Hand-over note, customer visit

The customer is a pipeline service company that inspects emptied gas and district heating lines and builds its own field equipment. They need a tethered, tracked pipeline inspection crawler to carry their inspection modules, ten a year.

**Pipe and driving**
- Steel pipe DN 500 to DN 700, bores 490 to 695 mm, with 5 mm weld beads.
- Brace against the wall with 1,000 N; pull 1,000 N of tether drag in level pipe; travel at 10 m/min or more.
- No longer than 950 mm with the tether connector, no heavier than 65 kg without a module.

**Module**
- 15 kg, centre of mass up to 100 mm ahead of its mounting face and 100 mm off the axis.
- Turned through a full circle at 5 rpm or more.
- Existing interface: 58 mm recess, six M6 on a 44 mm circle, 8 mm driving slots.

**Tether**
- 300 V DC, 1,000 W, a data pair and spare pairs; coupling ring M50 x 1.5.
- Recovery pull 3,500 N, or 2,000 N at 30 degrees aside. A crawler without power must still come out.

**Surroundings**
- Residual methane: IEC 60079, group IIA, T4. IP67, -20 to 45 °C.
- Lit views ahead and behind; a record of side branches in the lower half of the pipe.
- Crews must be able to exchange a track on site with hand tools.

**Cost**
Build cost about EUR 60,000 each, with at most EUR 10,000 of dedicated tooling for the type.

**Making**
Their workshop welds, turns, mills, bends sheet and assembles electronics. Regular suppliers cover castings, forgings, extrusions, plastic and rubber moulding, printing, gear cutting, laser cutting, springs, heat treatment and coating.

# The design

## Grip decides the layout

A bare crawler of about 51 kg weighs 500 N. On two tracks in the widest pipe that gives 500 / cos 22° = 540 N of contact force, so a 1,000 N pull would need a friction coefficient of 1.9. With 1,000 N at the crown, all contacts add up to about 2.6 kN, and 0.4 is enough.

| Question | Options | Choice |
|---|---|---|
| Bracing | Weight alone; three tracks, each on its own lift; two fixed tracks and one lifted | The last: weight lacks grip, and three lifts cost three drives |
| Lift | One or two scissor stages, arms 232 mm | Two: one stage rises 144 mm, plus 59 mm from sloped slots, and 249 mm is needed |
| Lift drive | A motor per scissor, or one for both | One: cheaper, and the sides stay in step |
| Gas protection | Purged or flameproof housings | Flameproof: purging needs a gas line in the tether |
| Housings | Cast or milled | Milled: ten a year do not repay patterns |

The lower tracks are splayed by 30°, so they lie flat in a bore of about 600 mm, near the middle of the range. In other bores they run on their cleats' edges.

## Lifting and holding the top track

Two scissors stand on ball screws, each with right- and left-hand thread. Their upper ends run in V-shaped slots, and a slide block keeps each carrier over the middle. For 70 mm of nut travel the track rises 2 x (217.8 - 73.7) + 70 x tan 40° = 347 mm.

The smallest pipe is the hard case. There the track rises about 11 mm per millimetre of nut travel, so 1,000 N needs 11 kN over four nuts. Friction and weight bring this to an estimated 14.5 kN, or 3.6 kN a nut, against a 4 kN rating. The motor then gives 14,500 x 0.004 / (2π x 0.9 x 1.5) = 6.8 N m of its 12 N m.

Four springs of 18 N/mm press with 640 N at rest and 1,000 N after 5 mm. About 70 N of that carries the top track and its beams, so 1,000 N at the wall takes 6 mm and leaves 8 mm for weld beads; at the stops the springs press with 1,630 N. In the narrowest pipe that puts 1,630 x 11 / 4 = 4.5 kN on each nut before friction, above its rating: stronger nuts or a lower force at the stops must be settled. The lower arms then see 147 N m at their crossing and 4.3 kN along them: together 79 MPa in the inner arm and 165 MPa in the paired steel plates. Carriages run on rollers, with keepers under the deck, so the nuts carry thrust only.

## A drive inside each track

The 164 mm gearmotor cannot lie across the 54 mm between the side plates. It lies lengthwise in a sealed tube and turns the front shaft through a 2:1 bevel pair.

- Speed: 4,500 / 50 / 2 = 45 rpm; x 21 teeth x 12.7 mm = 12 m/min.
- Pull: 22 N m / 0.0424 m = 519 N a track, 1,550 N for three. Belts rubbing on their rails take part of it, and a 15 kg module raises the contacts to 1,000 + (1,500 + 147) / cos 22° = 2,780 N. Plain acetal, at a friction of about 0.2, would take at least 0.2 x 2,780 = 560 N. The rails are therefore PTFE-filled: at about 0.15 they take 420 N.

A bought timing belt carries the pull, and a rubber tread is moulded onto its back. That needs one mould, where a complete special track would need more tooling. Acetal rails back the straight runs and guide the belt sideways.

Each lower track hangs on a bracket of bent 6 mm sheet. In bores just over 600 mm, where the tracks stand on their inner edges, with the springs at their stops, 1.25 kN acts 54 mm from the bend: 68 N m. In 4 mm sheet that would be about 80 MPa if all 324 mm shared it, but up to 255 MPa over the two 50 mm spacers that hold the bracket, above the yield of 304 (about 210 MPa). In 6 mm it is at most 255 x (4 / 6)² = 113 MPa, at half as much weight again.

## Turning the module

An off-axis module needs 15 x 9.81 x 0.1 = 14.7 N m. The motor's 15 N m through 74:20 gives 55 N m, rated at 40. Speed is 3,600 / 120 x 20 / 74 = 8.1 rpm. A slip ring carries the leads.

The gearbox hangs on two M6 screws at one height. The module's 25 N m pries on them with an 8 mm lever, 1.6 kN each, so their preload matters.

## Taking the tether's pull

3,500 N acts 68 mm above the middle of the 8 mm deck: 238 N m. On a strip as wide as the 72 mm tow foot this would be 310 MPa, above the yield of 6061-T6 (about 275 MPa). Two 12 x 23 mm keels therefore run forward to the webs. They reach about 200 MPa at their screw holes.

All brakes close without power. A second coil on the lift's brake has its own tether pair, so the surface can release a dead crawler's lift.

## Housings for gas and water

Box lids close on spigots 13.5 mm long with 0.15 mm total play; tubes and cameras have at least 10 mm. No gasket or O-ring is counted in these lengths. The rear box's flange socket falls short: its pilot is only as long as the 8 mm wall, and a room of 0.9 litre needs 12.5 mm, so both must grow there. I size for 8 bar: the largest lid, 7 mm thick over 108 mm between screws, sees 0.75 x 0.8 x (108 / 7)² = 143 MPa. The left box's floor, 5 mm thick under its boards, sees up to 0.5 x 0.8 x (100 / 5)² = 160 MPa, and 240 at the 12 bar of the test, against a yield of 275. The rotation tube is glued into its collar, as set screws would cross its flame path. There 8 bar push with 0.8 x π / 4 x 63² = 2,500 N, about 1 MPa over 12 mm of glue.

Two of the three boxes hang beside the frame, as more electronics behind it would add length.

## What each family is made of

| Pieces | Material | Process |
|---|---|---|
| Deck, webs | 6061-T6 | Laser-cut, drilled, tapped |
| Upper frames, keels, side plates, gear heads, carriers, beams, boxes | 6061-T6 | Milled |
| Inner arms, carriages, drive wheels | 7075-T6 | Milled |
| Outer arms | S355 | Laser-cut, reamed |
| Track brackets | 304 | Laser-cut, bent |
| Pivot, scissor and tip pins, drive shafts | 303 | Turned |
| Slot rails | Wear steel 450 HB | Laser-cut, ground |
| Rollers | 420 | Turned, hardened, ground |
| Slide blocks, keepers | Phosphor bronze | Milled |
| Spur gears | 42CrMo4 | Turned, hobbed |
| Springs | 302, hard-drawn | Wound |
| Slide rails | Acetal, PTFE-filled | Milled |
| Treads | NBR | Moulded on the belt |

Motors, ball screws, bevel pairs, bearings, belts, seals, connectors and glass are bought. Neither the workshop nor its regular suppliers list grinding, so the customer must be asked who can do it.

## Leads, boards and eyes

The rear box turns 300 V into 48 V. The left box holds the controller and five motor drivers; the right one supplies the cameras and most sensors. The top track's lead follows the scissor, with a loop as slack for the stroke. One lit camera looks forward and one back. A range sensor at each rear corner looks down past the deck for branches.

## Building and exchanging

1. Lifts, with keepers from below, and lift drive go on the deck; screw bearings are lined up, reamed and pinned.
2. Webs, posts and upper frames follow, then the tip pins and rollers.
3. Rotation unit, cameras, rear box and tether coupling come next.
4. Lower tracks, top track and side boxes follow; leads come last.

A lower track comes off with four M6 bolts and its lead, the top track with two slotted pivot pins, two slotted stop pins and its lead.

## Check against the request

| Target | Verdict |
|---|---|
| Bores 490 to 695 mm | Met: about 23 to 249 mm of the 347 mm lift |
| 5 mm beads | Missed at the full 1,000 N: a ring bead under all three tracks takes 10 to 12 mm of spring travel, and 8 mm is left. Before such a bead the crew eases the lift to about 700 N. Until the tracks stand on the bead, a friction of 0.4 then gives only 0.4 x (700 + 1,200 / cos 22°) = 800 N of grip in the widest pipe, too little for the full tether drag. For the full force the springs need 18 mm of travel at (1,630 - 1,070) / (4 x 12) = 11.7 N/mm; their height is to be worked out together with the nuts' load, as taller springs leave the lift lower in the narrowest pipe |
| 1,000 N at the wall | Lift sized for it, except the nuts with the springs at their stops; friction and the track brackets to be tested |
| 1,000 N pull | To be tested: drives give 1,550 N, and with a module the contacts in the narrowest pipe add up to 1,000 + (1,500 + 147) / cos 45° = 3,330 N. Plain acetal rails would leave 1,550 - 0.2 x 3,330 = 880 N there. The PTFE-filled ones, at a friction of about 0.15, leave 1,550 - 0.15 x 3,330 = 1,050 N, and 1,130 N in the widest pipe. The margin is thin: their friction, which must stay below 550 / 3,330 = 0.165, and the grip are to be tested |
| 10 m/min | Met: 12 |
| 950 mm | Met: about 830 with the coupling level and capped |
| 65 kg | Estimated at 51 to 58; to be weighed |
| Module: 15 kg, full turn, 5 rpm | Torque, travel and speed met (40 N m against 14.7, 370°, 8.1 rpm); shock on the two screws to be tested |
| Module and tether interfaces | Met: 58 mm recess, six M6 on 44 mm, 8 mm slots; M50 x 1.5 and eight pins |
| 300 V, 1,000 W | Met: about 910 W drawn at all ratings. Track peaks would draw about 1,040 W, and the converter's own limit of 21 A still passes 21 x 48 / 0.9 = 1,120 W, so the controller throttles all five drives together and keeps the whole draw below 950 W |
| 3,500 N and 2,000 N aside | To be tested; the keels' margin is thin |
| Recovery without power | To be tested: the load must drive gearmotor and screws backwards |
| IIA, T4 | Missed: the sensors, slip ring, module socket and tether socket are bought without an Ex rating. Ex-rated ones must replace them; their sizes, the room for them and their price are to be worked out. The tubes of lift and rotation unit, and their caps, are held by glue alone, and IEC 60079-1 doesn't let a housing's strength rest on that: they also need a mechanical hold clear of the flame paths, such as tie rods from cap to case, to be worked out. The model below has neither these parts, nor the rear socket's longer flame path, nor the springs with 18 mm of travel, and can't be released before it does. Heat is to be worked out: at all ratings the converter alone loses 0.1 x 910 = 91 W in the rear box, and T4 allows 135 °C. The rest is to be certified, including the bought motors' shaft joints |
| IP67, -20 to 45 °C | To be tested; -20 °C is near the limit of the FKM seals |
| Views, branches | Views provided, though a wide module can hide part of the one ahead. Branches partly missed: the sensors scan two lines, 23 to 34° from the bottom, and leave those higher up to the cameras; driving forward, a branch is measured only after the tracks have passed it. The surface unit must record both camera views with the distance run, to cover the rest. That recording isn't in the model yet; whether the views show the whole lower half past module and tether is to be tested |
| Track exchange | Hand tools suffice; time to be tested |
| EUR 60,000, tooling EUR 10,000 | Not costed: prices of parts and work, and of the tread's mould, must be added up before release. One lift motor, bought belts and cut or milled metal serve it |

Other weak spots: the springs reach 690 MPa in shear at their stops before curvature correction, so they are wound from hard-drawn wire. Corrected, it is 690 x 1.22 = 840 MPa; set and fatigue life are to be worked out with the longer springs. At the left box each lead has its own plug key: with one key for all five motors, a crew could swap two and start the lift, with a hand in the scissors, instead of a track. The plugs at the tracks themselves share a key, so their leads need marks, which the model lacks so far.

design.py (build123d, millimetres) builds the pieces and their assembly, and ends with product, the parts list, where each made piece names the folder of its shop programs. Its other words: bodies: what moves as one, the first standing still; joins: how the copies of a body hold; joints: a tree, each at 0 in the pose drawn; stops: copies that meet at the end of a range; loops: pins that close a linkage; couples: gears, screws, belts and cables; rolls: how it runs on the floor; springs: their two ends; cables: drawn only; order: each copy with the way it comes from, and how far; show: about six seconds of the product at work; along: threaded on before the wire is fixed; yearly: how many are made in a year; spec: the ratings, loads, sizes and flows of such a product; drives: what moves each axis; tools: tool points with their payload; tolerances: datums, sizes and fits that matter, by piece. Part 1 of 5:

FILE: design.py
"""Tracked in-pipe inspection crawler: two splayed tracks, a third on twin scissor lifts, and a turning module flange."""

import math
from collections import defaultdict
from contextlib import contextmanager
from functools import cache

from build123d import *


# x forward, y to the left, z up; the origin is on the floor under the middle of the lift.
X, Y, Z = Vector(1, 0, 0), Vector(0, 1, 0), Vector(0, 0, 1)
SIDES = (-1, 1)

# Threads and screw heads
PITCH = {2: 0.4, 3: 0.5, 4: 0.7, 5: 0.8, 6: 1.0, 8: 1.25, 10: 1.5, 12: 1.5, 16: 1.5}
CLEARANCE = {2: 2.4, 3: 3.4, 4: 4.5, 5: 5.5, 6: 6.6, 8: 9.0}
SUNK_HEAD = {2: 3.8, 3: 5.5, 4: 8.4, 5: 9.3, 6: 11.3, 8: 15.8}  # ISO 2009
SINK = {2: 4.4, 3: 6.3, 4: 9.4, 5: 10.4, 6: 12.6, 8: 17.3}  # ISO 15065, in which those heads lie flush
PAN_HEAD = {3: (5.6, 1.8), 4: (8, 2.4), 5: (9.5, 3), 6: (12, 3.6)}  # ISO 1580
CAP_HEAD = {3: 5.5, 4: 7, 5: 8.5, 6: 10, 8: 13}  # ISO 4762
BEARINGS = {6000: (10, 26, 8), 6001: (12, 28, 8), 6005: (25, 47, 12), 6800: (10, 19, 5),
            6803: (17, 26, 5), 6805: (25, 37, 7), 6902: (15, 28, 7)}
KEYWAYS = {3: 1.4, 4: 1.8, 6: 2.8, 8: 3.3}  # DIN 6885, depth in the hub
KEY_PLAY = 0.02  # keys are h9
PRESS = 0.02
BEARING_PRESS = 0.01  # N7 seats in aluminium, k5 journals
PLAY = 0.06
BOND = 0.02  # room for retaining compound
LEAD_IN = 0.5
DOWEL_D, DOWEL_L = 4, 12  # ISO 2338, between housings that share a shaft
TUBE_GROOVE, CORD = (2.5, 2, 1.15), 1.5  # an O-ring's groove in a tube: from its end, width, depth

# Flameproof joints to IEC 60079-1, group IIA: at most 0.3 wide, and 12.5 long for rooms to 2 litres, 9.5 for rooms to 0.5 litre
FLAME_GAP, LID_SPIGOT, SHORT_SPIGOT, SPIGOT_WALL, ENTRY_THREAD = 0.15, 13.5, 10.5, 2, 8

# Track belt, ISO 5296 360 H 200, with a K8 guide inside and a tread moulded on its back
BELT_PITCH, BELT_TEETH, WHEEL_TEETH, BELT_W = 12.7, 72, 21, 50.8
PITCH_R = WHEEL_TEETH * BELT_PITCH / (2 * math.pi)
WHEEL_X = (BELT_TEETH - WHEEL_TEETH) * BELT_PITCH / 4
WHEEL_R, BELT_IN, BELT_TIP, BELT_BACK, TREAD_BACK = 41.75, 41.8, 39.5, 43.8, 45
BELT_GUIDE, GUIDE_GROOVE_W, GUIDE_GROOVE_R = (8, 4.5, 5), 7, 36.3  # foot, tip and height
CLEAT_R, CLEAT_TOP, CLEAT_FOOT, CLEAT_BLEND, FIRST_CLEAT = 51.5, 14, 17, 2, -1.25 * BELT_PITCH
STUD_D, STUD_H, STUD_PITCH = 3.6, 1.2, 10

# Track module
PLATE_IN, PLATE_T, PLATE_R, PLATE_BEVEL = 27, 9, 41, 7
PLATE_OUT = PLATE_IN + PLATE_T
HEAD_SCREWS = [(119, s * 20) for s in SIDES]
BLOCK_X = -71
SIDE_THREAD, BLOCK_ROOM_D = 9.2, 41
BLOCK_SCREWS = [(BLOCK_X, s * 20) for s in SIDES]
GUIDE_SCREWS = [(x, s * y) for x, y in ((-133, 20), (-174, 11)) for s in SIDES]
MOUNT_BOLTS = [(x, s * 19) for x in (-37, 72) for s in SIDES]
CAP_D, CAP_H, CAP_SEAT, CAP_SCREW_R = 60, 8, 4, 19.5
NOTCH_X, TENSION_Z = 194, 4
STRIP_L, STRIP_T, STRIP_SCREWS = 324, 1.5, [-156, -52, 52, 156]
CORE_H = 33  # half the height of what lies between the rails
HEAD_L, NOSE_R, NOSE_HALF, NECK_HALF, ROOM_R, ROOM_HALF = 85, 36.2, 22, 10, 31.8, 18  # the gear head
COVER_T, COVER_SPIGOT, COVER_SCREW_R, HEAD_PILOT = 2, 3.6, 33.7, (46, 2)
HEAD_X, HEAD_DOWELS = WHEEL_X - HEAD_L, [(WHEEL_X - 78, s * 18) for s in SIDES]
MOTOR_WALL, TUBE_SEAT, HEAD_SUNK = 7, 15, 0.8  # screw heads under a joint face are sunk by that much
TRACK_MOTOR_X = HEAD_X - MOTOR_WALL
MOTOR_PLATE_X = TRACK_MOTOR_X - TUBE_SEAT
FITTING_X, FITTING_SUNK, CHANNEL_DEPTH = 106, 4, 7.7
FITTING_FLANGE, FITTING_SCREWS, FITTING_PILOT, FITTING_RING = (19, 10, 3.5), [(0, s * 14) for s in SIDES], (10, 3), 12
LEAD_WAYS, LEAD_WAY_D = [(17, s * 3.5) for s in SIDES], 5.2  # one for the motor's phases, one for brake and encoder
PLATE_BOLTS = [(s * 21, t * 27.5) for s in SIDES for t in SIDES]
TUBE_D, TUBE_WALL, TUBE_L, BLOCK_T, BLOCK_FACE = 51, 2, 134.5, 54, -50
RAIL_X, RAIL_T, RAIL_HALF = (-118, 130), 6.3, 26.7
TONGUE_X, TONGUE_Y, TONGUE_OUT = (-49.5, 49.5), (26.3, 32), 29.3
PLATE_POCKETS, PLATE_POCKET_DEPTH = [(-122, -80, 7, 29), (-28, 52, 7, 23)], 6
SHAFT_D, SHAFT_HEX, SHAFT_COLLAR, SHAFT_SEAL = 20, 17, (24, 14.5, 17.7), (20, 26, 3)
WHEEL_IN, WHEEL_WEB, WHEEL_OUT, WHEEL_HUB, RIM_R = 10.5, 22.5, 26.5, (24, 28.5), 36.7
IDLER_HALF, AXLE_HALF, GUIDE_T = 20.5, 34.2, 5
BEVEL_MODULE, BEVEL_TEETH, BEVEL_FACE, SHIM_T = 2, (14, 28), 10.5, 0.5
NEEDLE, NEEDLE_PRESS = (12, 16, 10), 0.03  # DIN 618 HK 1210, in an R6 seat
NEEDLE_FROM = 33  # this and the next are measured from the drive shaft
TAIL_D, TAIL_FROM, TAIL_TO, TAIL_KEY, SLEEVE_TO = 10, 45, 66, (3, 18), 88
SLEEVE_BEARING = HEAD_L - HEAD_PILOT[1] - SHIM_T - BEARINGS[6803][2]
CANT, LOWER_TRACK = 30, (-18, 124, 57.3)
TOP_TRACK_DROP, TOP_TRACK_TILT = 7, 1.7

# Frame
DECK_Z, DECK_T, DECK_HALF, DECK_FRONT, DECK_REAR = 149, 8, 132, 193, -344
FRAME_Z, FRAME_HALF, FRAME_IN, WINDOW = 249, 146, 26, (133, 46, 102)
POST_X, POST_Y, POST_D, POST_FOOT = 118, 116, 20, (36, 28, 4)
POST_SCREWS = [(s * 13, t * 9) for s in SIDES for t in SIDES]
WEB_Y, WEB_T, WEB_REAR, WEB_FRONT = 40, 8, -171, 158
WEB_LOWER_SCREWS, WEB_UPPER_SCREWS = [-150, -50, 50, 140], [-100, 0, 100]
SPACER_X, SPACER_Y, SPACER = 126, 112, (50, 28, 16)
SPACER_SCREWS = [(17, -6), (17, 6), (-8, 0)]
KEEL_Y, KEEL_H, KEEL_W, KEEL_NOSE_W, KEEL_FRONT, KEEL_SCREWS = 26, 23, 12, 20, -92, [-250, -166, -150, -102]
BRACKET_T, BRACKET_BEND_R, BRACKET_IN, SPARE_D = 6, 6, 95, 5.2
BRACKET_Z = DECK_Z - DECK_T - SPACER[2]
BRACKET_OUTLINE = [(-150, 60), (-150, 42), (-53, -27), (79, -27), (79, 15), (128, 15), (174, 44), (174, 60)]
BRACKET_SPARES = [(-44, 26), (-30, 26), (-25, 19), (-17, 19), (-44, -11), (-30, -11), (-25, -19), (-17, -19),
                  (44, 26), (49, 19), (57, 19), (65, 26), (44, -11), (49, -19), (57, -19), (65, -11)]
BRACKET_SCREWS = [(7, 41), (20, 41)]

# Lift
LIFT_Y, SCREW_Z, SCREW_D, SCREW_LEAD = 73.5, 180, 16, 4
ARM_L, ARM_W, FOOT_X, LIFT_TRAVEL = 232, 26, 110, 70
RISE = math.sqrt(ARM_L**2 - (2 * FOOT_X) ** 2)
TIP_Z = SCREW_Z + 2 * RISE
INNER_HALF, OUTER_IN, OUTER_T = 12, 12.2, 5
PIN_D, PIN_END_D, PIN_HALF, TIP_PIN_HALF, DOWEL_HALF = 12, 10, 17, 22, 17.5
KNEE_CAP, KNEE_SCREWS = (22, 2), [(s * 7.5, 0) for s in SIDES]
ROLLER, ROLLER_SLEEVE = (8, 16, 5), (5.1, 5.2)  # bore, outside and width; the sleeve's bore and length
TRUNNION_D, LINK_PIN_D, LINK_END_D, LINK_W = 12, 8, 6, 16
CHEEK_DOWELS = [(45, 5), (60, 4)]
CLIPS, CLIP_SCREW, CLIP_T = (30, 126), 8.5, 0.8  # along the upper inner arm, and across it
NUT_D, NUT_FROM, NUT_TO, NUT_DOG_X, DOG = 28, 18, 52, 24, (5.5, 3)
CARRIAGE_HALF, CARRIAGE_IN, CARRIAGE_OUT, ROLLER_X, ROLLER_Z, CARRIAGE_FLOOR = 19, -24, 66, (-15, 3, 56), -22, -29
WAY, WAY_Y = (159, 10, 1), 22  # the strips on which the rollers run
KEEPER, KEEPER_W, KEEPER_SCREWS, KEEPER_PLAY, KEEPER_SHIM = (34, 26, 5), 14, [(-8, 0), (8, 0)], 0.2, 1
BLOCK_HALF, BLOCK_H, END_X, END_T = 23.5, 46, FOOT_X + CARRIAGE_OUT, 16
STEADY_HALF = FOOT_X - LIFT_TRAVEL + CARRIAGE_IN
BLOCK_SCREW_Y, BLOCK_DOWEL_Y, STEADY_DOWEL_X = 16, 7, 10
CARRIER_HALF, CARRIER_IN, CARRIER_TOP, CARRIER_LID, CARRIER_BOTTOM, CARRIER_X = 23.5, 18, 348, 6, 246, 130
SLOT_ANGLE, SLOT_L, SLOT_RAIL, SLOT_RAIL_OFF, SLOT_RAIL_MID, SLOT_RAIL_SCREW = 40, 93, (114, 8.5, 3), 12.3, -45, 49
LABEL, LABEL_Z, LABEL_SCREW = (76, 46, 1), 312, 32
SENSOR, SENSOR_SCREW, MAGNET = (20, 30, 6), 7, (10, 3)
SENSOR_Z = CARRIER_TOP - CARRIER_LID - SENSOR[2] / 2
SPRING_X, SEAT, SEAT_SCREW, ROD_D, SUSPENSION = 71, (38, 38, 3), 14.5, 10, 14
ROD_BUSH, ROD_WIPER = (ROD_D, 12, 10), (ROD_D, 14, 3)
SPRING_D, SPRING_WIRE, SPRING_COILS, SPRING_FREE, SPRING_FITTED, SPRING_SUNK = 25, 3.2, 5, 51, 42, 7
SPRING_Z, SEAT_H = CARRIER_TOP + SEAT[2], SEAT[2] + SPRING_FITTED - SUSPENSION
PIVOT_Z, BEAM_HALF, BEAM_X, BEAM_TOP, BEAM_BOTTOM = 380, 14, 86, 18, -17
PITCH_RANGE, PITCH_STOP_X, MOUNT_T = 8, 26, 7
STOP_PIN_D, STOP_PIN_L, STOP_PIN_THREAD, DISC_SPRING_H = 6.4, 34, 10, 1.1
MOUNT_H = LIFT_Y - BEAM_HALF - PLATE_OUT - DISC_SPRING_H

# Spur gears and the lift's gear case
MODULE, GEAR_T, BACKLASH = 1.5, 12, 0.12
PINION_TEETH, IDLER_TEETH, SCREW_GEAR_TEETH, FLANGE_GEAR_TEETH = 20, 24, 30, 74
IDLER_Y = MODULE * (PINION_TEETH + IDLER_TEETH) / 2
CASE_HALF, CASE_T, CASE_WALL, CASE_TOP, CASE_COVER_T, CASE_BOSS, PIN_PAD = 105, 26, 10, 43, 3, 7, 4
CASE_COVER_SCREWS = [(x, y) for x in (-90, 0, 90) for y in (-27.3, CASE_TOP - 3.7)]
CASE_FOOT_SCREWS, CASE_DOWELS, CASE_GLAND, IDLER_PIN_D = [-97, -52, 52, 97], [-84, 84], (27, 30), 10
LIFT_TUBE_D, LIFT_TUBE_WALL, LIFT_TUBE_L, LIFT_MOTOR_L, LIFT_CAP_GLANDS = 58, 2, 200, 175, [(s * 12, 0) for s in SIDES]
SCREW_SEAL = (SCREW_D, 26, 5)
GEAR_GAP, PINION_BORE, SCREW_GEAR_BORE, FLANGE_GEAR_BORE = 2, (12, 4), (10, 3), (25.04, 8)

# Rotation unit
FLANGE_Z, GEARBOX_X, GEARBOX_T, GEARBOX_FLOOR, GEARBOX_COVER_T = 215, 197, 23, 3, 4
MOTOR_UP = MODULE * (PINION_TEETH + FLANGE_GEAR_TEETH) / 2
GEARBOX_R, GEARBOX_TOP_R, GEARBOX_WALL, GEARBOX_LUG, GEARBOX_BLEND, EAR_X = 68, 42, 9, 15, 5.2, 79
GEARBOX_SCREWS = [(0, 107.5), (-46, 55), (46, 55), (-70, -1), (70, -1), (-32, -55), (32, -55)]
EAR_BOLTS, GEARBOX_DOWELS = [(s * 71, 14) for s in SIDES], [(55, -32), (26.5, 97)]
COLLAR_D, COLLAR_L, ROTATION_TUBE_D, ROTATION_TUBE_L, ROTATION_MOTOR_Z, ROTATION_MOTOR_L = 82, 19, 63, 230, -5, 190
HUB_TOP, REAR_BOSS, ROTATION_TUBE_WALL, COLLAR_LIP = 49, 25, 2, (72, 3)
RING_D, RING_FROM, RING_T, RING_WEB, SPIGOT_D, FLANGE_FACE, RECESS_D = 97, 50, 12, 8, 72, 69, 58
NOSE_BRACKET_T, NOSE_BRACKET_SCREWS = 10, [(s * WEB_Y, y) for s in SIDES for y in (13, -33)]

# Boxes
GASKET_T, GASKET_GAP, BOX_PLATE_T, BOX_FOOT, BOX_WALL = 1, 0.8, 5, 6, ENTRY_THREAD
RIGHT_LID_T, LEFT_LID_T, REAR_LID_T, LID_LEDGE, LID_NOTCH = 4, 7, 6, 3, 8.4
RIGHT_BOX_AT, RIGHT_BOX, RIGHT_BODY, RIGHT_CORNER = (-42, 205), (148, 110, 52), (136, 100), 15
RIGHT_EARS = [(s * 73, t * 46) for s in SIDES for t in SIDES]
RIGHT_LID_SCREWS = [(x, s * 50.5) for x in (-48, -24, 0, 24, 48) for s in SIDES] + [(s * 69.5, y) for y in (-28, 0, 28) for s in SIDES]
RIGHT_LID_JACKS = [(s * 36, t * 50.5) for s in SIDES for t in SIDES]
RIGHT_PLUGS, RIGHT_GLANDS, RIGHT_INLET_Y, RIGHT_OUTLET_Y, PORT_Z = [25, 55], [-47, -24, -1], 22, 6, 28
LEFT_BOX_AT, LEFT_BOX = (-10, 203), (276, 116, 49)  # as seen from the left
LEFT_EARS = [(s * 144, t * 40) for s in SIDES for t in SIDES]
LEFT_LID_SCREWS = [(x, s * 54) for x in range(-120, 121, 48) for s in SIDES] + [(s * 134, y) for y in (-34, 0, 34) for s in SIDES]
LEFT_PLUGS, LEFT_PLUG_L = [-91, -65, -39, -13, 13, 39, 65, 91], 34
TRUNK_D, TRUNK_INLET, TRUNK_OUTLET = 10, (22, 26), (21, 63)  # the drives' supply cable, and its glands in the left and the rear box
EDGE_SCREWS, RIGHT_PLATE_SCREWS, LEFT_PLATE_SCREWS = [-95, -25, 25, 95], [-95, 25], [-95, 95]
REAR_BOX_X, REAR_BOX = -250, (86, 190, 87)
REAR_LID_SCREWS = [(s * 39, y) for s in SIDES for y in (-72, -24, 24, 72)] + [(0, s * 91) for s in SIDES]
REAR_FOOT_SCREWS = [(s * 39, t * 80) for s in SIDES for t in SIDES]
REAR_PLUG, REAR_GLAND_Y, REAR_GLAND_Z, RELEASE_GLAND, REAR_LID_RIM = (6, 66), 30, 62, (3, 48), 2
BOX_FLOOR, BOARD_RELIEF = 10, 5
BOX_EARTH, COUPLING_EARTH, COUPLING_FLOOR, LUG_T = (-20, 23), (12, 0), 12, 0.8

# Boards
BOARD_T, BOARD_HOLE = 1.6, 3.2
POWER_BOARD, DRIVER_BOARD, CONTROL_BOARD, LAMP_BOARD = (104, 60), (48, 62), (200, 30), (158, 48)
BOARD_INSET, CONTROL_LANDS = 4, (-22, 32)
POWER_BOARD_AT, CONTROL_BOARD_AT = (0, -6), (0, 32)
DRIVER_BOARDS_AT = [(51 * k, -17) for k in range(-2, 3)]
POWER_MODEM, POWER_BUS, POWER_SOCKETS = (-43, 2), (43, 2), [(x, 23) for x in (-34, -17, 0, 17, 34)]
CONTROL_INLET, CONTROL_BUS, CONTROL_SOCKETS, CONTROL_OUTLETS = (80, 0), (-80, -6), [(14, 9), (-6, 9)], [(20 * k, -7) for k in range(-2, 3)]
INLET_PEGS, INLET_PEG_D = [(CONTROL_INLET[0] + s * 8.02, CONTROL_INLET[1] - 2.33) for s in SIDES], 3  # of the Mega-Fit header
DRIVER_MOTOR, DRIVER_INLET, LAMP_INLET, SOCKET_H = (0, 24), (-8.5, -24), (-17, -14), 10
LAMP_SCREWS = [(s * 27, t * 19) for s in SIDES for t in SIDES]

# Cameras, corner sensors and tether coupling
CAMERA, CAMERA_CORNER, BEZEL_T, CAMERA_BACK, LAMP_X, LAMP_D, LENS_D, GLASS_T = (175, 64, 38), 6, 6, 14, 56, 48, 36, 6
GLASS_LAND, GLASS_Z = 4, -1  # each glass lies behind a shoulder; land and rim make a cemented joint 10 long
BEZEL_SCREWS = [(x, s * 28.5) for x in (-78, -26, 26, 78) for s in SIDES]
CAMERA_SCREWS = [(s * 40, t * 24) for t in SIDES for s in SIDES]
CAMERA_PLUG, LAMP_BOARD_Z, CAMERA_PANEL, CAMERA_PORTS = (12, -5, -15), 25, (50, 1), [(s * 45, 12) for s in SIDES]
REAR_CAMERA_AT, FRONT_CAMERA_AT = (-253, 0, 299), (199, 133, 215)
CAMERA_ARM_T, CAMERA_ARM_SCREWS = 10, [(-139, s * 34) for s in SIDES]
UPRIGHT_AT, UPRIGHT_Z, UPRIGHT_D, UPRIGHT_H, UPRIGHT_HEAD = (-270, 137), DECK_Z, 28, 114, 38
FOOT_SCREWS, UPRIGHT_PORT = [(s * 10, 31) for s in SIDES], (-60, 72)  # the port's angle and height
SOCKET_FLANGE, SOCKET_THREAD, SOCKET_HOLE, SOCKET_SCREWS = (34, 3), (20, 12), 12.5, [(s * 14, t * 14) for s in SIDES for t in SIDES]
SWIVEL_AT, SWIVEL_ANGLE, SWIVEL_RANGE, SWIVEL_STOP_R = (-395, 213), 33, (-50, 0), 20
TOW_T, YOKE_T, TOW_FOOT = 16, 8, (50, 72, 10)
TOW_X = DECK_REAR + TOW_FOOT[0] / 2
TOW_SCREWS, TOW_DOWELS, TOW_DOWEL_D = [(TOW_X + s * 15, t * KEEL_Y) for t in SIDES for s in SIDES], [(TOW_X, s * KEEL_Y) for s in SIDES], 8
COUPLING_FROM, COUPLING_L, COUPLING_D, LUG_AT, LUG_R = 90, 74, 56, 30, 37
COUPLING_THREAD, INSERT_D, INSERT_Z = (50, 65), 42, (25, 70)  # M50 x 1.5 for the tether's coupling ring, and the socket inside it


# ---------------------------------------------------------------- features

def polar(r, angle):
    return (r * math.cos(math.radians(angle)), r * math.sin(math.radians(angle)))


def face_at(origin, normal, x=None):
    """A plane at origin that looks along normal."""
    normal = Vector(normal)
    return Plane(origin, x_dir=x or (X if abs(normal.X) < 0.9 else Y), z_dir=normal)


def outline(points, radius=0):
    """A polygon; a corner with a third number is rounded by that, the others by radius."""
    with BuildSketch(mode=Mode.PRIVATE) as shape:
        Polygon(*[p[:2] for p in points], align=None)
        for p in points:
            if r := (p[2] if len(p) > 2 else radius):
                fillet(shape.vertices().sort_by_distance((*p[:2], 0))[0], r)
    face = shape.sketch.face()
    return face if face.normal_at().Z > 0 else -face


def mirrored(half):
    """A whole outline from its right half."""
    return [*half, *[(-p[0], *p[1:]) for p in reversed(half) if p[0]]]


def cut_corners(length, width, corner, radius=0):
    """A rectangle with its corners cut off."""
    a, b = length / 2, width / 2
    return outline(mirrored([(a - corner, -b), (a, corner - b), (a, b - corner), (a - corner, b)]), radius)


def turned(profile, mode=Mode.ADD):
    """Revolves (radius, z) points about Z."""
    revolve(Plane.XZ * outline(profile), Axis.Z, mode=mode)


def pad(plane, shape, height, mode=Mode.ADD):
    extrude(plane * shape, height, dir=plane.z_dir, mode=mode)


def pocket(plane, shape, depth):
    pad(plane, shape, -depth, Mode.SUBTRACT)


def disc(d, at=(0, 0)):
    return Pos(*at) * Face(Wire.make_circle(d / 2))


def oblong(x0, x1, y0, y1, radius=0):
    return outline([(x0, y0), (x1, y0), (x1, y1), (x0, y1)], radius)


def inset(shape, by):
    return Face(shape.outer_wire().offset_2d(-by))


def hexagon(across_flats):
    return outline([polar(across_flats / math.sqrt(3), 60 * k) for k in range(6)])


def slot(a, b, width):
    """A round-ended slot between two centres."""
    a, b = Vector(*a), Vector(*b)
    with BuildSketch(mode=Mode.PRIVATE) as shape, Locations((a + b) / 2):
        SlotCenterToCenter((b - a).length, width, math.degrees(math.atan2((b - a).Y, (b - a).X)))
    return shape.sketch.face()


def holes(plane, points, d, depth):
    with Locations(plane), Locations(*points):
        Cylinder(d / 2, depth, align=(Align.CENTER, Align.CENTER, Align.MAX), mode=Mode.SUBTRACT)


def tapped(plane, points, size, depth, blind=True):
    """Threads; a blind one is drilled three pitches deeper."""
    holes(plane, points, size, depth)
    if blind:
        holes(plane, points, round(size - PITCH[size] + 0.01, 1), depth + 3 * PITCH[size])


def seats(plane, points, d, depth, lead=LEAD_IN):
    """Holes with a 45 degree lead-in."""
    holes(plane, points, d, depth)
    with Locations(plane), Locations(*points):
        Cone(d / 2 - 0.1, d / 2 + lead, lead + 0.1, align=(Align.CENTER, Align.CENTER, Align.MAX), mode=Mode.SUBTRACT)


def countersunk(plane, points, size, depth, sunk=0):
    """Clearance holes for ISO 2009 screws."""
    seats(plane, points, CLEARANCE[size], depth, (SINK[size] - CLEARANCE[size]) / 2 + sunk)


def dowel_holes(plane, points, fit=BOND, depth=DOWEL_L / 2):
    """Reamed, with room under the dowel; fit is the play, or the press if negative."""
    seats(plane, points, DOWEL_D + fit, depth + 1, 0.3)


def keyway(bore, width):
    """A bore with its DIN 6885 keyway toward +x."""
    return (disc(bore) + oblong(0, bore / 2 + KEYWAYS[width], -width / 2, width / 2)).face()


def top(z):
    return Plane.XY.offset(z)


def underside(z=0):
    """Looks down, with x as it is and y reversed."""
    return face_at((0, 0, z), -Z)


def flipped(points):
    return [(x, -y) for x, y in points]


def involute(teeth, r, backlash):
    """Half the angle that a tooth of 20 degrees fills at radius r, for module 1."""
    pressure, base = math.radians(20), teeth / 2 * math.cos(math.radians(20))
    roll = math.acos(min(base / r, 1))
    return math.degrees((math.pi / 2 - backlash) / teeth + math.tan(pressure) - pressure - math.tan(roll) + roll)


def gear_outline(teeth):
    """Involute spur teeth, the first one on +x."""
    root, tip = teeth / 2 - 1.25, teeth / 2 + 1
    start = max(root, teeth / 2 * math.cos(math.radians(20)))
    radii = [start, (start + tip) / 2, tip]
    half = [involute(teeth, r, BACKLASH / MODULE) for r in radii]
    edges, step = [], 360 / teeth
    for k in range(teeth):
        up = [polar(r * MODULE, k * step - h) for r, h in zip(radii, half)]
        down = [polar(r * MODULE, k * step + h) for r, h in zip(radii, half)]
        edges += [Edge.make_three_point_arc(*up), Edge.make_three_point_arc(up[2], polar(tip * MODULE, k * step), down[2]),
                  Edge.make_three_point_arc(*down[::-1])]
        gap = [polar(root * MODULE, k * step + a) for a in (half[0], step / 2, step - half[0])]
        edges.append(Edge.make_three_point_arc(*gap))
        if start > root:
            edges += [Edge.make_line(down[0], gap[0]), Edge.make_line(gap[2], polar(start * MODULE, (k + 1) * step - half[0]))]
    return Face(Wire(edges))


def corner_points(size, margin=BOARD_INSET, at=(0, 0)):
    return [(at[0] + s * (size[0] / 2 - margin), at[1] + t * (size[1] / 2 - margin)) for s in SIDES for t in SIDES]


# ---------------------------------------------------------------- track module

def along_belt(s):
    """The place at s along the belt's pitch line from the top of the drive wheel; its y points outward from the wheel's centre."""
    arc, run = math.pi * PITCH_R, 2 * WHEEL_X
    s %= 2 * (arc + run)
    half = Rot(0, 0, 180 if s >= arc + run else 0)
    s %= arc + run
    if s < arc:
        return half * Pos(WHEEL_X, 0) * Rot(0, 0, -math.degrees(s / PITCH_R))
    return half * Pos(WHEEL_X - (s - arc), 0) * Rot(0, 0, 180)


@cache
def make_belt():
    """A bought timing belt; its cords carry the pull, and its guide runs in the grooves of rails and idler. The guide's notches are left out"""
    tooth = outline(mirrored([(2.0, BELT_TIP), (3.2, BELT_IN + 1)]))
    foot, tip, high = BELT_GUIDE
    guide = outline([(BELT_IN + 0.5, -foot / 2), (BELT_IN + 0.5, foot / 2), (BELT_IN, foot / 2), (BELT_IN - high, tip / 2), (BELT_IN - high, -tip / 2), (BELT_IN, -foot / 2)])
    with BuildPart() as belt:
        with BuildSketch():
            SlotCenterToCenter(2 * WHEEL_X, 2 * BELT_BACK)
            SlotCenterToCenter(2 * WHEEL_X, 2 * BELT_IN, mode=Mode.SUBTRACT)
            add([along_belt(FIRST_CLEAT + k * BELT_PITCH) * tooth for k in range(BELT_TEETH)])
        extrude(amount=BELT_W / 2, both=True)
        for s in SIDES:
            section = Plane((s * WHEEL_X, 0, 0), x_dir=Y * -s, z_dir=X * -s) * guide
            revolve(section, Axis((s * WHEEL_X, 0, 0), Z), 180)
            extrude(section, 2 * WHEEL_X, dir=X * -s)
    return belt.part


@cache
def make_tread():
    """Vulcanised onto the belt's back, with a cleat over every third tooth."""
    cleat = outline(mirrored([(CLEAT_FOOT / 2, BELT_IN + 0.5), (CLEAT_TOP / 2, CLEAT_R, 1.5)]))
    cleats = [along_belt(FIRST_CLEAT + k * BELT_PITCH) for k in range(0, BELT_TEETH, 3)]
    with BuildPart() as tread:
        with BuildSketch():
            SlotCenterToCenter(2 * WHEEL_X, 2 * TREAD_BACK)
            add([at * cleat for at in cleats])
            roots = [(at * Pos(s * CLEAT_FOOT / 2, TREAD_BACK)).position for at in cleats for s in SIDES]
            fillet([vertices().sort_by_distance(root)[0] for root in roots], CLEAT_BLEND)
            SlotCenterToCenter(2 * WHEEL_X, 2 * BELT_BACK, mode=Mode.SUBTRACT)
        extrude(amount=BELT_W / 2, both=True)
        # The studs are moulded with their cleats
        with Locations(*[at * Pos(0, CLEAT_R, (k - 1.5) * STUD_PITCH) * Rot(-90, 0, 0) for at in cleats for k in range(4)]):
            Cone(STUD_D / 2, STUD_D / 2 - STUD_H, STUD_H, align=(Align.CENTER, Align.CENTER, Align.MIN))
    return tread.part


def bevel_face(side):
    """The middle of a side plate's long bevel."""
    return face_at((0, side * (PLATE_R - PLATE_BEVEL / 2), PLATE_T - PLATE_BEVEL / 2), (0, side, 1))


@cache
def make_side_plate():
    window, channel, axle_slot = (76, 125, 11), (-112, 8, CHANNEL_DEPTH), (3, 12.1, 7.5)
    outside = top(PLATE_T)
    with BuildPart() as plate:
        pad(Plane.XY, slot((-WHEEL_X, 0), (WHEEL_X, 0), 2 * PLATE_R), PLATE_T)
        chamfer(plate.edges().group_by(Axis.Z)[-1], PLATE_BEVEL)
        seats(outside, [(WHEEL_X, 0)], BEARINGS[6902][1], BEARINGS[6902][2])
        holes(outside, [(WHEEL_X, 0)], WHEEL_HUB[0] + 1, PLATE_T)
        pocket(outside, outline([(window[0], -window[2], 6), (window[1], -window[2], 10), (window[1], window[2], 10), (window[0], window[2], 6)]), PLATE_T)
        pocket(outside, slot((channel[0], 0), (window[0] + 8, 0), channel[1]), channel[2])
        pocket(underside(), slot((-WHEEL_X - axle_slot[0], 0), (axle_slot[0] - WHEEL_X, 0), axle_slot[1]), axle_slot[2])
        dowel_holes(underside(), HEAD_DOWELS)
        for s in SIDES:
            pocket(outside, oblong(s * NOTCH_X, s * 210, -5.2, 5.2, 1.6), PLATE_T)
            pocket(underside(), slot(*[(x, s * sum(TONGUE_Y) / 2) for x in TONGUE_X], TONGUE_Y[1] - TONGUE_Y[0] + 0.2), TONGUE_OUT - PLATE_IN + 0.3)  # for a rail
            for x0, x1, y0, y1 in PLATE_POCKETS:
                pocket(underside(), oblong(x0, x1, s * y0, s * y1, 6.2), PLATE_POCKET_DEPTH)
        holes(face_at((-NOTCH_X, 0, TENSION_Z), -X), [(0, 0)], CLEARANCE[4], NOTCH_X - WHEEL_X)
        tapped(face_at((NOTCH_X, 0, TENSION_Z), X), [(0, 0)], 4, 9)
        countersunk(outside, HEAD_SCREWS + BLOCK_SCREWS, 5, PLATE_T, HEAD_SUNK)
        countersunk(outside, GUIDE_SCREWS, 5, PLATE_T)
        tapped(outside, [(WHEEL_X, s * CAP_SCREW_R) for s in SIDES], 5, PLATE_T, blind=False)
        tapped(outside, MOUNT_BOLTS, 6, PLATE_T, blind=False)
    return plate.part


@cache
def make_top_side_plate():
    with BuildPart() as plate:
        add(make_side_plate())
        for s in SIDES:
            tapped(bevel_face(s), [(x, 0) for x in STRIP_SCREWS], 2, 4.2)
    return plate.part


@cache
def make_edge_strip():
    with BuildPart() as strip:
        pad(Plane.XY, oblong(-STRIP_L / 2, STRIP_L / 2, -5, 5), STRIP_T)
        countersunk(top(STRIP_T), [(x, 0) for x in STRIP_SCREWS], 2, STRIP_T)
    return strip.part


@cache
def make_hub_cap():
    r, bevel = CAP_D / 2, 6.5
    with BuildPart() as cap:
        turned([(0, 1), (11.5, 1), (11.5, 0), (r, 0), (r, CAP_H - bevel), (r - bevel, CAP_H), (0, CAP_H)])
        for s in SIDES:
            pocket(top(CAP_H), slot((0, s * CAP_SCREW_R), (0, s * (r + 6)), 11), CAP_H - CAP_SEAT)
        holes(top(CAP_H), [(0, s * CAP_SCREW_R) for s in SIDES], CLEARANCE[5], CAP_H)
    return cap.part


COVER_SCREWS = [polar(COVER_SCREW_R, 30 + 60 * k) for k in range(6)]
TRACK_MOTOR_SCREWS = [polar(17, 45 + 90 * k) for k in range(4)]
BIG_MOTOR_SCREWS = [polar(21, 45 + 90 * k) for k in range(4)]


@cache
def make_gear_head():
    """The greased case of the bevel pair; its nose stands inside the two drive wheels, and its neck between their rims. z is the drive shaft"""
    lid, seat, waist = NOSE_HALF - COVER_T, PLATE_IN - FITTING_SUNK, (-69, -50, 22)
    rear = face_at((-HEAD_L, 0, 0), -X, Z)
    side_screws, dowels, fitting_screws = ([(x - WHEEL_X, y) for x, y in points] for points in (HEAD_SCREWS, HEAD_DOWELS, [(FITTING_X, y) for _, y in FITTING_SCREWS]))
    with BuildPart() as head:
        with BuildSketch(top(-PLATE_IN)):
            add(oblong(-HEAD_L, 0, -CORE_H, CORE_H))
            Circle(NOSE_R)
            fillet(vertices().filter_by(lambda v: -20 < v.X < -5), 10)
            add([oblong(waist[0], waist[1], s * waist[2], s * (CORE_H + 10), 8.2) for s in SIDES], mode=Mode.SUBTRACT)
        extrude(amount=2 * PLATE_IN)
        for plane, nose in ((top(PLATE_IN), lid), (underside(-PLATE_IN), NOSE_HALF)):
            pocket(plane, disc(2 * NOSE_R), PLATE_IN - nose)
            pocket(plane, disc(2 * WHEEL_R + 2.5) + oblong(-32, 0, -CORE_H, CORE_H) - disc(2 * NOSE_R), PLATE_IN - NECK_HALF)
            tapped(plane, side_screws, 5, SIDE_THREAD)
            dowel_holes(plane, dowels, -PRESS)
        seats(top(lid), [(0, 0)], 2 * ROOM_R, lid + ROOM_HALF, 0.3)
        holes(top(lid), [(0, 0)], SHAFT_D + 1, 2 * PLATE_IN)
        seats(underside(-NOSE_HALF), [(0, 0)], SHAFT_SEAL[1], SHAFT_SEAL[2], 0.3)
        tapped(top(lid), COVER_SCREWS, 2, 5)
        seats(rear, [(0, 0)], HEAD_PILOT[0], HEAD_PILOT[1] + 0.2)
        seats(rear.offset(-HEAD_PILOT[1] - 0.2), [(0, 0)], BEARINGS[6803][1] + BOND, SHIM_T + BEARINGS[6803][2] - 0.1, 0.3)
        for d, to in ((21.5, SLEEVE_BEARING - 4), (18, TAIL_FROM - 1), (NEEDLE[0] + 1, ROOM_R - 2)):
            holes(rear, [(0, 0)], d, HEAD_L - to)
        seats(rear.offset(TAIL_FROM - 1 - HEAD_L), [(0, 0)], NEEDLE[1] - NEEDLE_PRESS, TAIL_FROM - 1 - NEEDLE_FROM)
        tapped(rear, PLATE_BOLTS, 5, 10.5)
        pocket(top(PLATE_IN), oblong(FITTING_X - WHEEL_X - 26.5, -NOSE_R - 1, -11, 11, 3.2), FITTING_SUNK)
        pocket(top(PLATE_IN), slot(*fitting_screws, FITTING_FLANGE[1] + 1), FITTING_SUNK)
        seats(top(seat), [(FITTING_X - WHEEL_X, 0)], FITTING_PILOT[0], 10, 0.3)
        tapped(top(seat), fitting_screws, 3, 7.5)
        holes(rear, LEAD_WAYS, LEAD_WAY_D, FITTING_X - HEAD_X)
    return head.part


@cache
def make_head_cover():
    """Centres in the gear head on a spigot with an O-ring, and holds a shaft seal; z = 0 is the head's face"""
    r, seal, inner = ROOM_R - PLAY / 2, SHAFT_SEAL[1] / 2, ROOM_HALF - NOSE_HALF + COVER_T
    _, width, depth = TUBE_GROOVE
    groove = [(r, -(COVER_SPIGOT + width) / 2), (ROOM_R - depth, -(COVER_SPIGOT + width) / 2), (ROOM_R - depth, (width - COVER_SPIGOT) / 2), (r, (width - COVER_SPIGOT) / 2)]
    with BuildPart() as cover:
        turned([(SHAFT_D / 2 + 0.5, inner), (r - 3, inner), (r - 3, -COVER_SPIGOT), (r - 0.3, -COVER_SPIGOT), (r, 0.3 - COVER_SPIGOT), *groove, (r, 0), (NOSE_R, 0), (NOSE_R, COVER_T),
                (seal + 0.3, COVER_T), (seal, COVER_T - 0.3), (seal, COVER_T - SHAFT_SEAL[2]), (SHAFT_D / 2 + 0.5, COVER_T - SHAFT_SEAL[2])])
        countersunk(top(COVER_T), COVER_SCREWS, 2, COVER_T)
    return cover.part


@cache
def make_motor_plate():
    """Carries the track's gearmotor and tube, and takes the pinion's thrust; z runs forward from its rear face"""
    t, (pilot_d, pilot) = TUBE_SEAT + MOTOR_WALL, HEAD_PILOT
    ways = [(-x, y) for x, y in LEAD_WAYS]
    with BuildPart() as plate:
        pad(Plane.XY, oblong(-PLATE_IN, PLATE_IN, -CORE_H, CORE_H), t)
        pad(top(t), disc(pilot_d - 0.04), pilot)
        seats(underside(), [(0, 0)], TUBE_D + PLAY, TUBE_SEAT)
        seats(underside(TUBE_SEAT), [(0, 0)], 26, 3.5, 0.3)
        holes(top(t + pilot), [(0, 0)], 21.5, t + pilot)
        countersunk(top(t + pilot), TRACK_MOTOR_SCREWS, 4, t, HEAD_SUNK)
        holes(top(t), PLATE_BOLTS, CLEARANCE[5], t)
        holes(top(t + pilot), ways, LEAD_WAY_D, t)
        pocket(underside(TUBE_SEAT), oblong(-23.6, -14, -6.4, 6.4, 2.2), MOTOR_WALL - 2)  # the leads pass round the motor's face, and are potted here
    return plate.part


@cache
def make_motor_sleeve():
    """Keys the gearmotor's shaft to the pinion's tail, and carries their bearing; z is measured from the drive shaft"""
    r, bore, collar = (BEARINGS[6803][0] + BEARING_PRESS) / 2, TAIL_D / 2, 9.75
    with BuildPart() as sleeve:
        turned([(0, TAIL_FROM), (r - 0.8, TAIL_FROM), (r - 0.3, TAIL_FROM + 0.5), (r - 0.3, SLEEVE_BEARING - 3), (collar, SLEEVE_BEARING - 3), (collar, SLEEVE_BEARING),
                (r, SLEEVE_BEARING), (r, SLEEVE_TO - 0.5), (r - 0.5, SLEEVE_TO), (0, SLEEVE_TO)])
        pocket(top(SLEEVE_TO), keyway(2 * bore, TAIL_KEY[0]), SLEEVE_TO - TAIL_FROM)
    return sleeve.part


@cache
def make_rear_block():
    """Closes the motor tube and ties the side plates; z runs forward to its front face"""
    with BuildPart() as block:
        pad(Plane.XY, oblong(-PLATE_IN, PLATE_IN, -CORE_H, CORE_H), -BLOCK_T)
        seats(Plane.XY, [(0, 0)], TUBE_D + PLAY, TUBE_SEAT)
        holes(Plane.XY, [(0, 0)], BLOCK_ROOM_D, BLOCK_T - 4)
        for s in SIDES:
            pocket(underside(-BLOCK_T), oblong(-PLATE_IN - 5, PLATE_IN + 5, s * 26, s * (CORE_H + 5)), BLOCK_T - 24)
            tapped(face_at((s * PLATE_IN, 0, BLOCK_X - BLOCK_FACE), X * s), [(y, 0) for _, y in BLOCK_SCREWS], 5, SIDE_THREAD)
    return block.part


def sealed_tube(d, wall, length, ends=1):
    """A tube with an O-ring's groove at its lower end, or at both."""
    start, width, depth = TUBE_GROOVE
    with BuildPart() as tube:
        pad(Plane.XY, disc(d) - disc(d - 2 * wall), length)
        for z in (start + width, length - start)[:ends]:
            pocket(top(z), disc(d + 1) - disc(d - 2 * depth), width)
    return tube.part


@cache
def make_motor_tube():
    return sealed_tube(TUBE_D, TUBE_WALL, TUBE_L, ends=2)


@cache
def make_slide_rail():
    """Backs and guides the belt's straight run. It lies on head and blocks, and between them its tongues rest in the side plates; z is measured from the motor"""
    (rear, front), back, ramp = RAIL_X, CORE_H + RAIL_T, 2.5
    with BuildPart() as rail:
        extrude(Plane.XZ * outline([(rear, CORE_H), (front, CORE_H), (front, back - ramp), (front - ramp, back), (rear + ramp, back), (rear, back - ramp)]), RAIL_HALF, both=True)
        pad(top(TONGUE_Y[0]), oblong(*TONGUE_X, -RAIL_HALF, RAIL_HALF), CORE_H - TONGUE_Y[0])
        pad(top(TONGUE_Y[0]), oblong(*TONGUE_X, -TONGUE_OUT, TONGUE_OUT), TONGUE_Y[1] - TONGUE_Y[0])
        pocket(top(back), oblong(rear, front, -GUIDE_GROOVE_W / 2, GUIDE_GROOVE_W / 2), back - GUIDE_GROOVE_R)
    return rail.part


BEVEL_KEY, BEVEL_KEY_Z, BEVEL_HUB = (6, 20), 2, (32, -10)


@cache
def make_drive_shaft():
    """The bevel wheel is keyed to it, and shimmed from its collar; the drive wheels sit on its hexagons"""
    r, journal, shoulder, end = (SHAFT_D - BOND) / 2, (BEARINGS[6902][0] + BEARING_PRESS) / 2, PLATE_OUT - BEARINGS[6902][2], PLATE_OUT
    collar, (width, length) = SHAFT_COLLAR[0] / 2, BEVEL_KEY
    half = [(r, WHEEL_WEB), (r - 0.5, WHEEL_WEB), (r - 0.5, shoulder - 1.1), (r - 1.6, shoulder), (journal, shoulder), (journal, end - 0.5), (journal - 0.5, end), (0, end)]
    with BuildPart() as shaft:
        turned([(a, -z) for a, z in reversed(half)] + [(r, SHAFT_COLLAR[1]), (collar, SHAFT_COLLAR[1]), (collar, SHAFT_COLLAR[2]), (r, SHAFT_COLLAR[2])] + half)
        for plane in (top(shoulder), underside(-shoulder)):
            pocket(plane, disc(SHAFT_D + 2) - hexagon(SHAFT_HEX - 2 * BOND), shoulder - WHEEL_WEB)
        pocket(face_at((SHAFT_D / 2, 0, BEVEL_KEY_Z), X, Z), slot(((width - length) / 2, 0), ((length - width) / 2, 0), width), 3.5)
    return shaft.part


@cache
def make_drive_wheel():
    """A cup whose toothed rim reaches in over the gear head; z is measured from the track's middle."""
    gap = outline(mirrored([(2.1, BELT_TIP - 0.8, 2.2), (3.7, WHEEL_R + 1)]))
    with BuildPart() as wheel:
        pad(top(WHEEL_IN), disc(2 * WHEEL_R), WHEEL_OUT - WHEEL_IN)
        extrude([Pos(0, 0, WHEEL_IN) * Rot(0, 0, (k + 0.5) * 360 / WHEEL_TEETH - 90) * gap for k in range(WHEEL_TEETH)], WHEEL_OUT - WHEEL_IN, dir=Z, mode=Mode.SUBTRACT)
        pad(top(WHEEL_OUT), disc(WHEEL_HUB[0]), WHEEL_HUB[1] - WHEEL_OUT)
        holes(underside(WHEEL_IN), [(0, 0)], 2 * RIM_R, WHEEL_WEB - WHEEL_IN)
        pocket(top(WHEEL_HUB[1]), hexagon(SHAFT_HEX), WHEEL_HUB[1] - WHEEL_WEB)
        holes(top(WHEEL_OUT), [polar(26, 30 + 60 * k) for k in range(6)], 14, WHEEL_OUT - WHEEL_WEB)  # they let grit out
    return wheel.part


@cache
def make_idler():
    """The belt's teeth lie on its plain drum, and the guide in its groove"""
    r, seat, inner = BELT_TIP - 0.05, (BEARINGS[6001][1] - BEARING_PRESS) / 2, IDLER_HALF - BEARINGS[6001][2]
    half = [(11.5, inner), (seat, inner), (seat, IDLER_HALF - 0.5), (seat + 0.5, IDLER_HALF), (r - 1, IDLER_HALF), (r, IDLER_HALF - 1),
            (r, GUIDE_GROOVE_W / 2), (GUIDE_GROOVE_R, GUIDE_GROOVE_W / 2)]
    with BuildPart() as idler:
        turned(half + [(a, -z) for a, z in reversed(half)])
        holes(top(IDLER_HALF), [polar(25.5, 60 * k) for k in range(6)], 17, 2 * IDLER_HALF)
    return idler.part


@cache
def make_idler_axle():
    """Two screws in its ends draw it back to tension the belt"""
    r, collar = (BEARINGS[6001][0] + BEARING_PRESS) / 2, IDLER_HALF - BEARINGS[6001][2]
    half = [(7.5, collar), (r, collar), (r, AXLE_HALF - 0.3), (r - 0.3, AXLE_HALF), (0, AXLE_HALF)]
    with BuildPart() as axle:
        turned([(a, -z) for a, z in reversed(half)] + half)
        tapped(face_at((r, 0, 0), X, Z), [(s * (PLATE_IN + TENSION_Z), 0) for s in SIDES], 4, 2 * r, blind=False)
    return axle.part


@cache
def make_axle_guide():
    """A steel cheek inside the side plate, in which the idler's axle slides"""
    with BuildPart() as guide:
        pad(Plane.XY, outline([(-182, -17), (-126, -28), (-126, 28), (-182, 17)], 4), GUIDE_T)
        pocket(top(GUIDE_T), slot((-WHEEL_X - 3, 0), (3 - WHEEL_X, 0), 12.2), GUIDE_T)
        tapped(top(GUIDE_T), GUIDE_SCREWS, 5, GUIDE_T, blind=False)
    return guide.part


@cache
def make_track_mount():
    """Joins a side of the top track to its pivot pin; z stands out from the side plate."""
    boss, stop_slot = (22, 28), 7
    swing = PITCH_STOP_X * math.sin(math.radians(PITCH_RANGE)) - (stop_slot - STOP_PIN_D) / 2 + 0.1
    with BuildPart() as mount:
        pad(Plane.XY, oblong(-80, 80, -27, 27, 3), MOUNT_T)
        pad(top(MOUNT_T), slot((-boss[0], TOP_TRACK_DROP), (boss[0], TOP_TRACK_DROP), boss[1]), MOUNT_H - MOUNT_T)
        holes(top(MOUNT_T), MOUNT_BOLTS + [(-x, y) for x, y in MOUNT_BOLTS], CLEARANCE[6], MOUNT_T)
        tapped(top(MOUNT_H), [(0, TOP_TRACK_DROP)], 10, MOUNT_H, blind=False)
        pocket(top(MOUNT_H), slot(*[(-PITCH_STOP_X, TOP_TRACK_DROP + s * round(swing, 1)) for s in SIDES], stop_slot), 6)  # for the stop pin
    return mount.part


# ---------------------------------------------------------------- frame

def spacer_screws(front, side):
    return [(front * (SPACER_X + x), side * (SPACER_Y + y)) for x, y in SPACER_SCREWS]


QUARTERS = [(front, side) for front in SIDES for side in SIDES]
BLOCK_FOOT_SCREWS = [(x, s * LIFT_Y + t * BLOCK_SCREW_Y) for x in (0, END_X + END_T / 2) for s in SIDES for t in SIDES]
DECK_DOWELS = [(x, s * LIFT_Y + y) for s in SIDES for t in SIDES for x, y in ((t * STEADY_DOWEL_X, 0), (END_X + END_T / 2, t * BLOCK_DOWEL_Y))]

DECK_DOWELS += [(-END_X - CASE_WALL / 2, y) for y in CASE_DOWELS]
CAMERA_POST = (181, FRONT_CAMERA_AT[0], 102, 130)
CAMERA_POST_SCREWS = [(187, 108), (187, 124)]


def foot_screws(side):
    return [(UPRIGHT_AT[0] + x, side * (UPRIGHT_AT[1] - y)) for x, y in FOOT_SCREWS]


@cache
def make_lower_deck():
    half = [(DECK_FRONT, DECK_HALF), (-228, DECK_HALF), (-246, 114), (-296, 114), (DECK_REAR, TOW_FOOT[1] / 2 + 2)]
    from_below = [(x, s * WEB_Y) for x in WEB_LOWER_SCREWS for s in SIDES] + BLOCK_FOOT_SCREWS + CAMERA_POST_SCREWS
    from_below += [(-END_X - CASE_WALL / 2, y) for y in CASE_FOOT_SCREWS]
    with BuildPart() as deck:
        pad(Plane.XY, outline(half + flipped(half)[::-1], 4), -DECK_T)
        for x0, x1, y in ((-160, -20, 16), (20, 150, 26)):
            pocket(Plane.XY, oblong(x0, x1, -y, y, 12), DECK_T)
        countersunk(underside(-DECK_T), flipped(from_below), 5, DECK_T)
        countersunk(underside(-DECK_T), [(REAR_BOX_X + x, y) for x, y in REAR_FOOT_SCREWS], 4, DECK_T)
        countersunk(Plane.XY, [(x, s * KEEL_Y) for x in KEEL_SCREWS for s in SIDES], 6, DECK_T, HEAD_SUNK)
        holes(Plane.XY, TOW_SCREWS, CLEARANCE[8], DECK_T)
        holes(Plane.XY, TOW_DOWELS, TOW_DOWEL_D + BOND, DECK_T)
        holes(Plane.XY, DECK_DOWELS, DOWEL_D - PRESS, DECK_T)
        for front, side in QUARTERS:
            reach = (KEEPER[0] - KEEPER_W) / 2 + 1
            pocket(Plane.XY, slot(*[(front * x, side * LIFT_Y) for x in (FOOT_X - LIFT_TRAVEL - reach, FOOT_X + reach)], KEEPER_W + 0.6), DECK_T)  # for a keeper
            tapped(Plane.XY, spacer_screws(front, side), 5, DECK_T, blind=False)
            tapped(Plane.XY, [(front * POST_X + x, side * POST_Y + y) for x, y in POST_SCREWS], 4, DECK_T, blind=False)
        for s in SIDES:
            tapped(Plane.XY, foot_screws(s), 4, DECK_T, blind=False)
            tapped(face_at((0, s * DECK_HALF, -DECK_T / 2), Y * s), [(x, 0) for x in (RIGHT_PLATE_SCREWS if s < 0 else LEFT_PLATE_SCREWS)], 4, 9)
        tapped(face_at((DECK_FRONT, -POST_Y, -DECK_T / 2), X), [(0, 0)], 4, 9)
    return deck.part


@cache
def make_keel():
    """One of two bars under the deck that take the tow post's moment forward to the webs; z = 0 is the deck's underside"""
    shoulder = DECK_REAR + TOW_FOOT[0] + 4
    half = [(DECK_REAR, KEEL_NOSE_W / 2, 3), (shoulder, KEEL_NOSE_W / 2, 20), (shoulder + 30, KEEL_W / 2, 20), (KEEL_FRONT, KEEL_W / 2, 3)]
    with BuildPart() as keel:
        pad(Plane.XY, outline(half + [(x, -y, r) for x, y, r in reversed(half)]), -KEEL_H)
        holes(Plane.XY, [(x, 0) for x, _ in TOW_SCREWS[:2]], CLEARANCE[8], KEEL_H)
        holes(Plane.XY, [(TOW_X, 0)], TOW_DOWEL_D + BOND, KEEL_H)
        tapped(Plane.XY, [(x, 0) for x in KEEL_SCREWS], 6, 11)
    return keel.part


@cache
def make_upper_frame():
    """The left one; the right one is the same, turned round."""
    posts = [(s * POST_X, POST_Y) for s in SIDES]
    with BuildPart() as frame:
        pad(Plane.XY, oblong(-FRAME_HALF, FRAME_HALF, FRAME_IN, DECK_HALF, 3), DECK_T)
        pocket(top(DECK_T), oblong(-WINDOW[0], WINDOW[0], WINDOW[1], WINDOW[2], 4), DECK_T)
        holes(top(DECK_T), posts, 20, 2.5)
        countersunk(top(DECK_T - 2.5), posts, 8, DECK_T)
        countersunk(top(DECK_T), [(x, WEB_Y) for x in WEB_UPPER_SCREWS], 4, DECK_T)
        tapped(top(DECK_T), [(s * CAMERA_ARM_SCREWS[1][0], CAMERA_ARM_SCREWS[1][1]) for s in SIDES], 6, DECK_T, blind=False)
        holes(top(DECK_T), [(0, 114)], 9, DECK_T)
        holes(top(DECK_T), [(s * x, y) for s in SIDES for x, y in ((16, 122), (38, 122))], 4.2, DECK_T)  # for cable ties
        holes(top(DECK_T), [(a + x, b + y) for a, b in posts for x, y in POST_SCREWS], 3.3, DECK_T)
        tapped(face_at((0, DECK_HALF, DECK_T / 2), Y), [(x, 0) for x in EDGE_SCREWS], 4, 9)
    return frame.part


@cache
def make_web():
    """Stands between deck and upper frame; y is its height."""
    high = FRAME_Z - DECK_Z
    with BuildPart() as web:
        extrude(oblong(WEB_REAR, WEB_FRONT, 0, high), WEB_T / 2, both=True)
        holes(top(WEB_T / 2), [(x, 71) for x in range(-136, 137, 34) if x not in (0, 102, -102)], 22, WEB_T)
        for x in (-100, 0, 96):
            pocket(top(WEB_T / 2), slot((x - 22, 34), (x + 22, 34), 26), WEB_T)
        tapped(face_at((0, 0, 0), -Y), [(x, 0) for x in WEB_LOWER_SCREWS], 5, 9)
        tapped(face_at((0, high, 0), Y), [(x, 0) for x in WEB_UPPER_SCREWS], 4, 9)
        tapped(face_at((WEB_FRONT, FLANGE_Z - DECK_Z, 0), X), [(y, 0) for _, y in NOSE_BRACKET_SCREWS[:2]], 5, 11)
    return web.part


@cache
def make_post():
    length, width, foot = POST_FOOT
    with BuildPart() as post:
        pad(Plane.XY, oblong(-length / 2, length / 2, -width / 2, width / 2, 4), foot)
        pad(top(foot), disc(POST_D), FRAME_Z - DECK_Z - foot)
        holes(top(foot), POST_SCREWS, CLEARANCE[4], foot)
        tapped(top(FRAME_Z - DECK_Z), [(0, 0)], 8, 16)
        holes(underside(), [(0, 0)], 14, 70)  # saves weight, and clears the tip of a spacer's screw
    return post.part


@cache
def make_spacer():
    with BuildPart() as spacer:
        pad(Plane.XY, oblong(-SPACER[0] / 2, SPACER[0] / 2, -SPACER[1] / 2, SPACER[1] / 2, 1), SPACER[2])
        holes(top(SPACER[2]), SPACER_SCREWS, CLEARANCE[5], SPACER[2])
        holes(face_at((SPACER[0] / 2, 0, SPACER[2] / 2), X), [(0, 0)], 3.3, 8)
        for x0, x1 in ((-22, -13), (-3, 11)):
            pocket(top(SPACER[2]), oblong(x0, x1, -10, 10, 4.2), SPACER[2])
    return spacer.part


def lower_track(side):
    """The frame of a lower track; its -y side looks outward and up."""
    return Pos(LOWER_TRACK[0], side * LOWER_TRACK[1], LOWER_TRACK[2]) * Rot(side * CANT + (180 if side > 0 else 0), 0, 0)


@cache
def make_right_track_bracket():
    """Bent over the right track from its outer side plate to the spacers."""
    cheek = Plane(lower_track(-1) * Plane.XZ.offset(PLATE_OUT).location)
    rear, front = (LOWER_TRACK[0] + BRACKET_OUTLINE[k][0] for k in (0, -1))

    def corner(out, z):
        foot = cheek.origin + cheek.z_dir * out
        return ((foot + cheek.y_dir * ((z - foot.Z) / cheek.y_dir.Z)).Y, z)

    low = [tuple(cheek.from_local_coords((0, -40, out)))[1:] for out in (0, BRACKET_T)]
    section = [low[0], (*corner(0, BRACKET_Z - BRACKET_T), BRACKET_BEND_R), (-BRACKET_IN, BRACKET_Z - BRACKET_T), (-BRACKET_IN, BRACKET_Z),
               (*corner(BRACKET_T, BRACKET_Z), BRACKET_BEND_R + BRACKET_T), low[1]]
    with BuildPart() as bracket:
        pad(Plane.YZ.offset(rear), outline(section), front - rear)
        scrap = [(-160, 42), *BRACKET_OUTLINE[1:-1], (184, 44), (184, -50), (-160, -50)]
        pad(cheek.offset(-1), outline(scrap), BRACKET_T + 2, Mode.SUBTRACT)
        holes(cheek.offset(BRACKET_T), MOUNT_BOLTS, CLEARANCE[6], BRACKET_T)
        holes(cheek.offset(BRACKET_T), BRACKET_SPARES, SPARE_D, BRACKET_T)
        tapped(cheek.offset(BRACKET_T), BRACKET_SCREWS, 3, BRACKET_T, blind=False)
        countersunk(underside(BRACKET_Z - BRACKET_T), flipped(spacer_screws(-1, -1) + spacer_screws(1, -1)), 5, BRACKET_T)
    return bracket.part
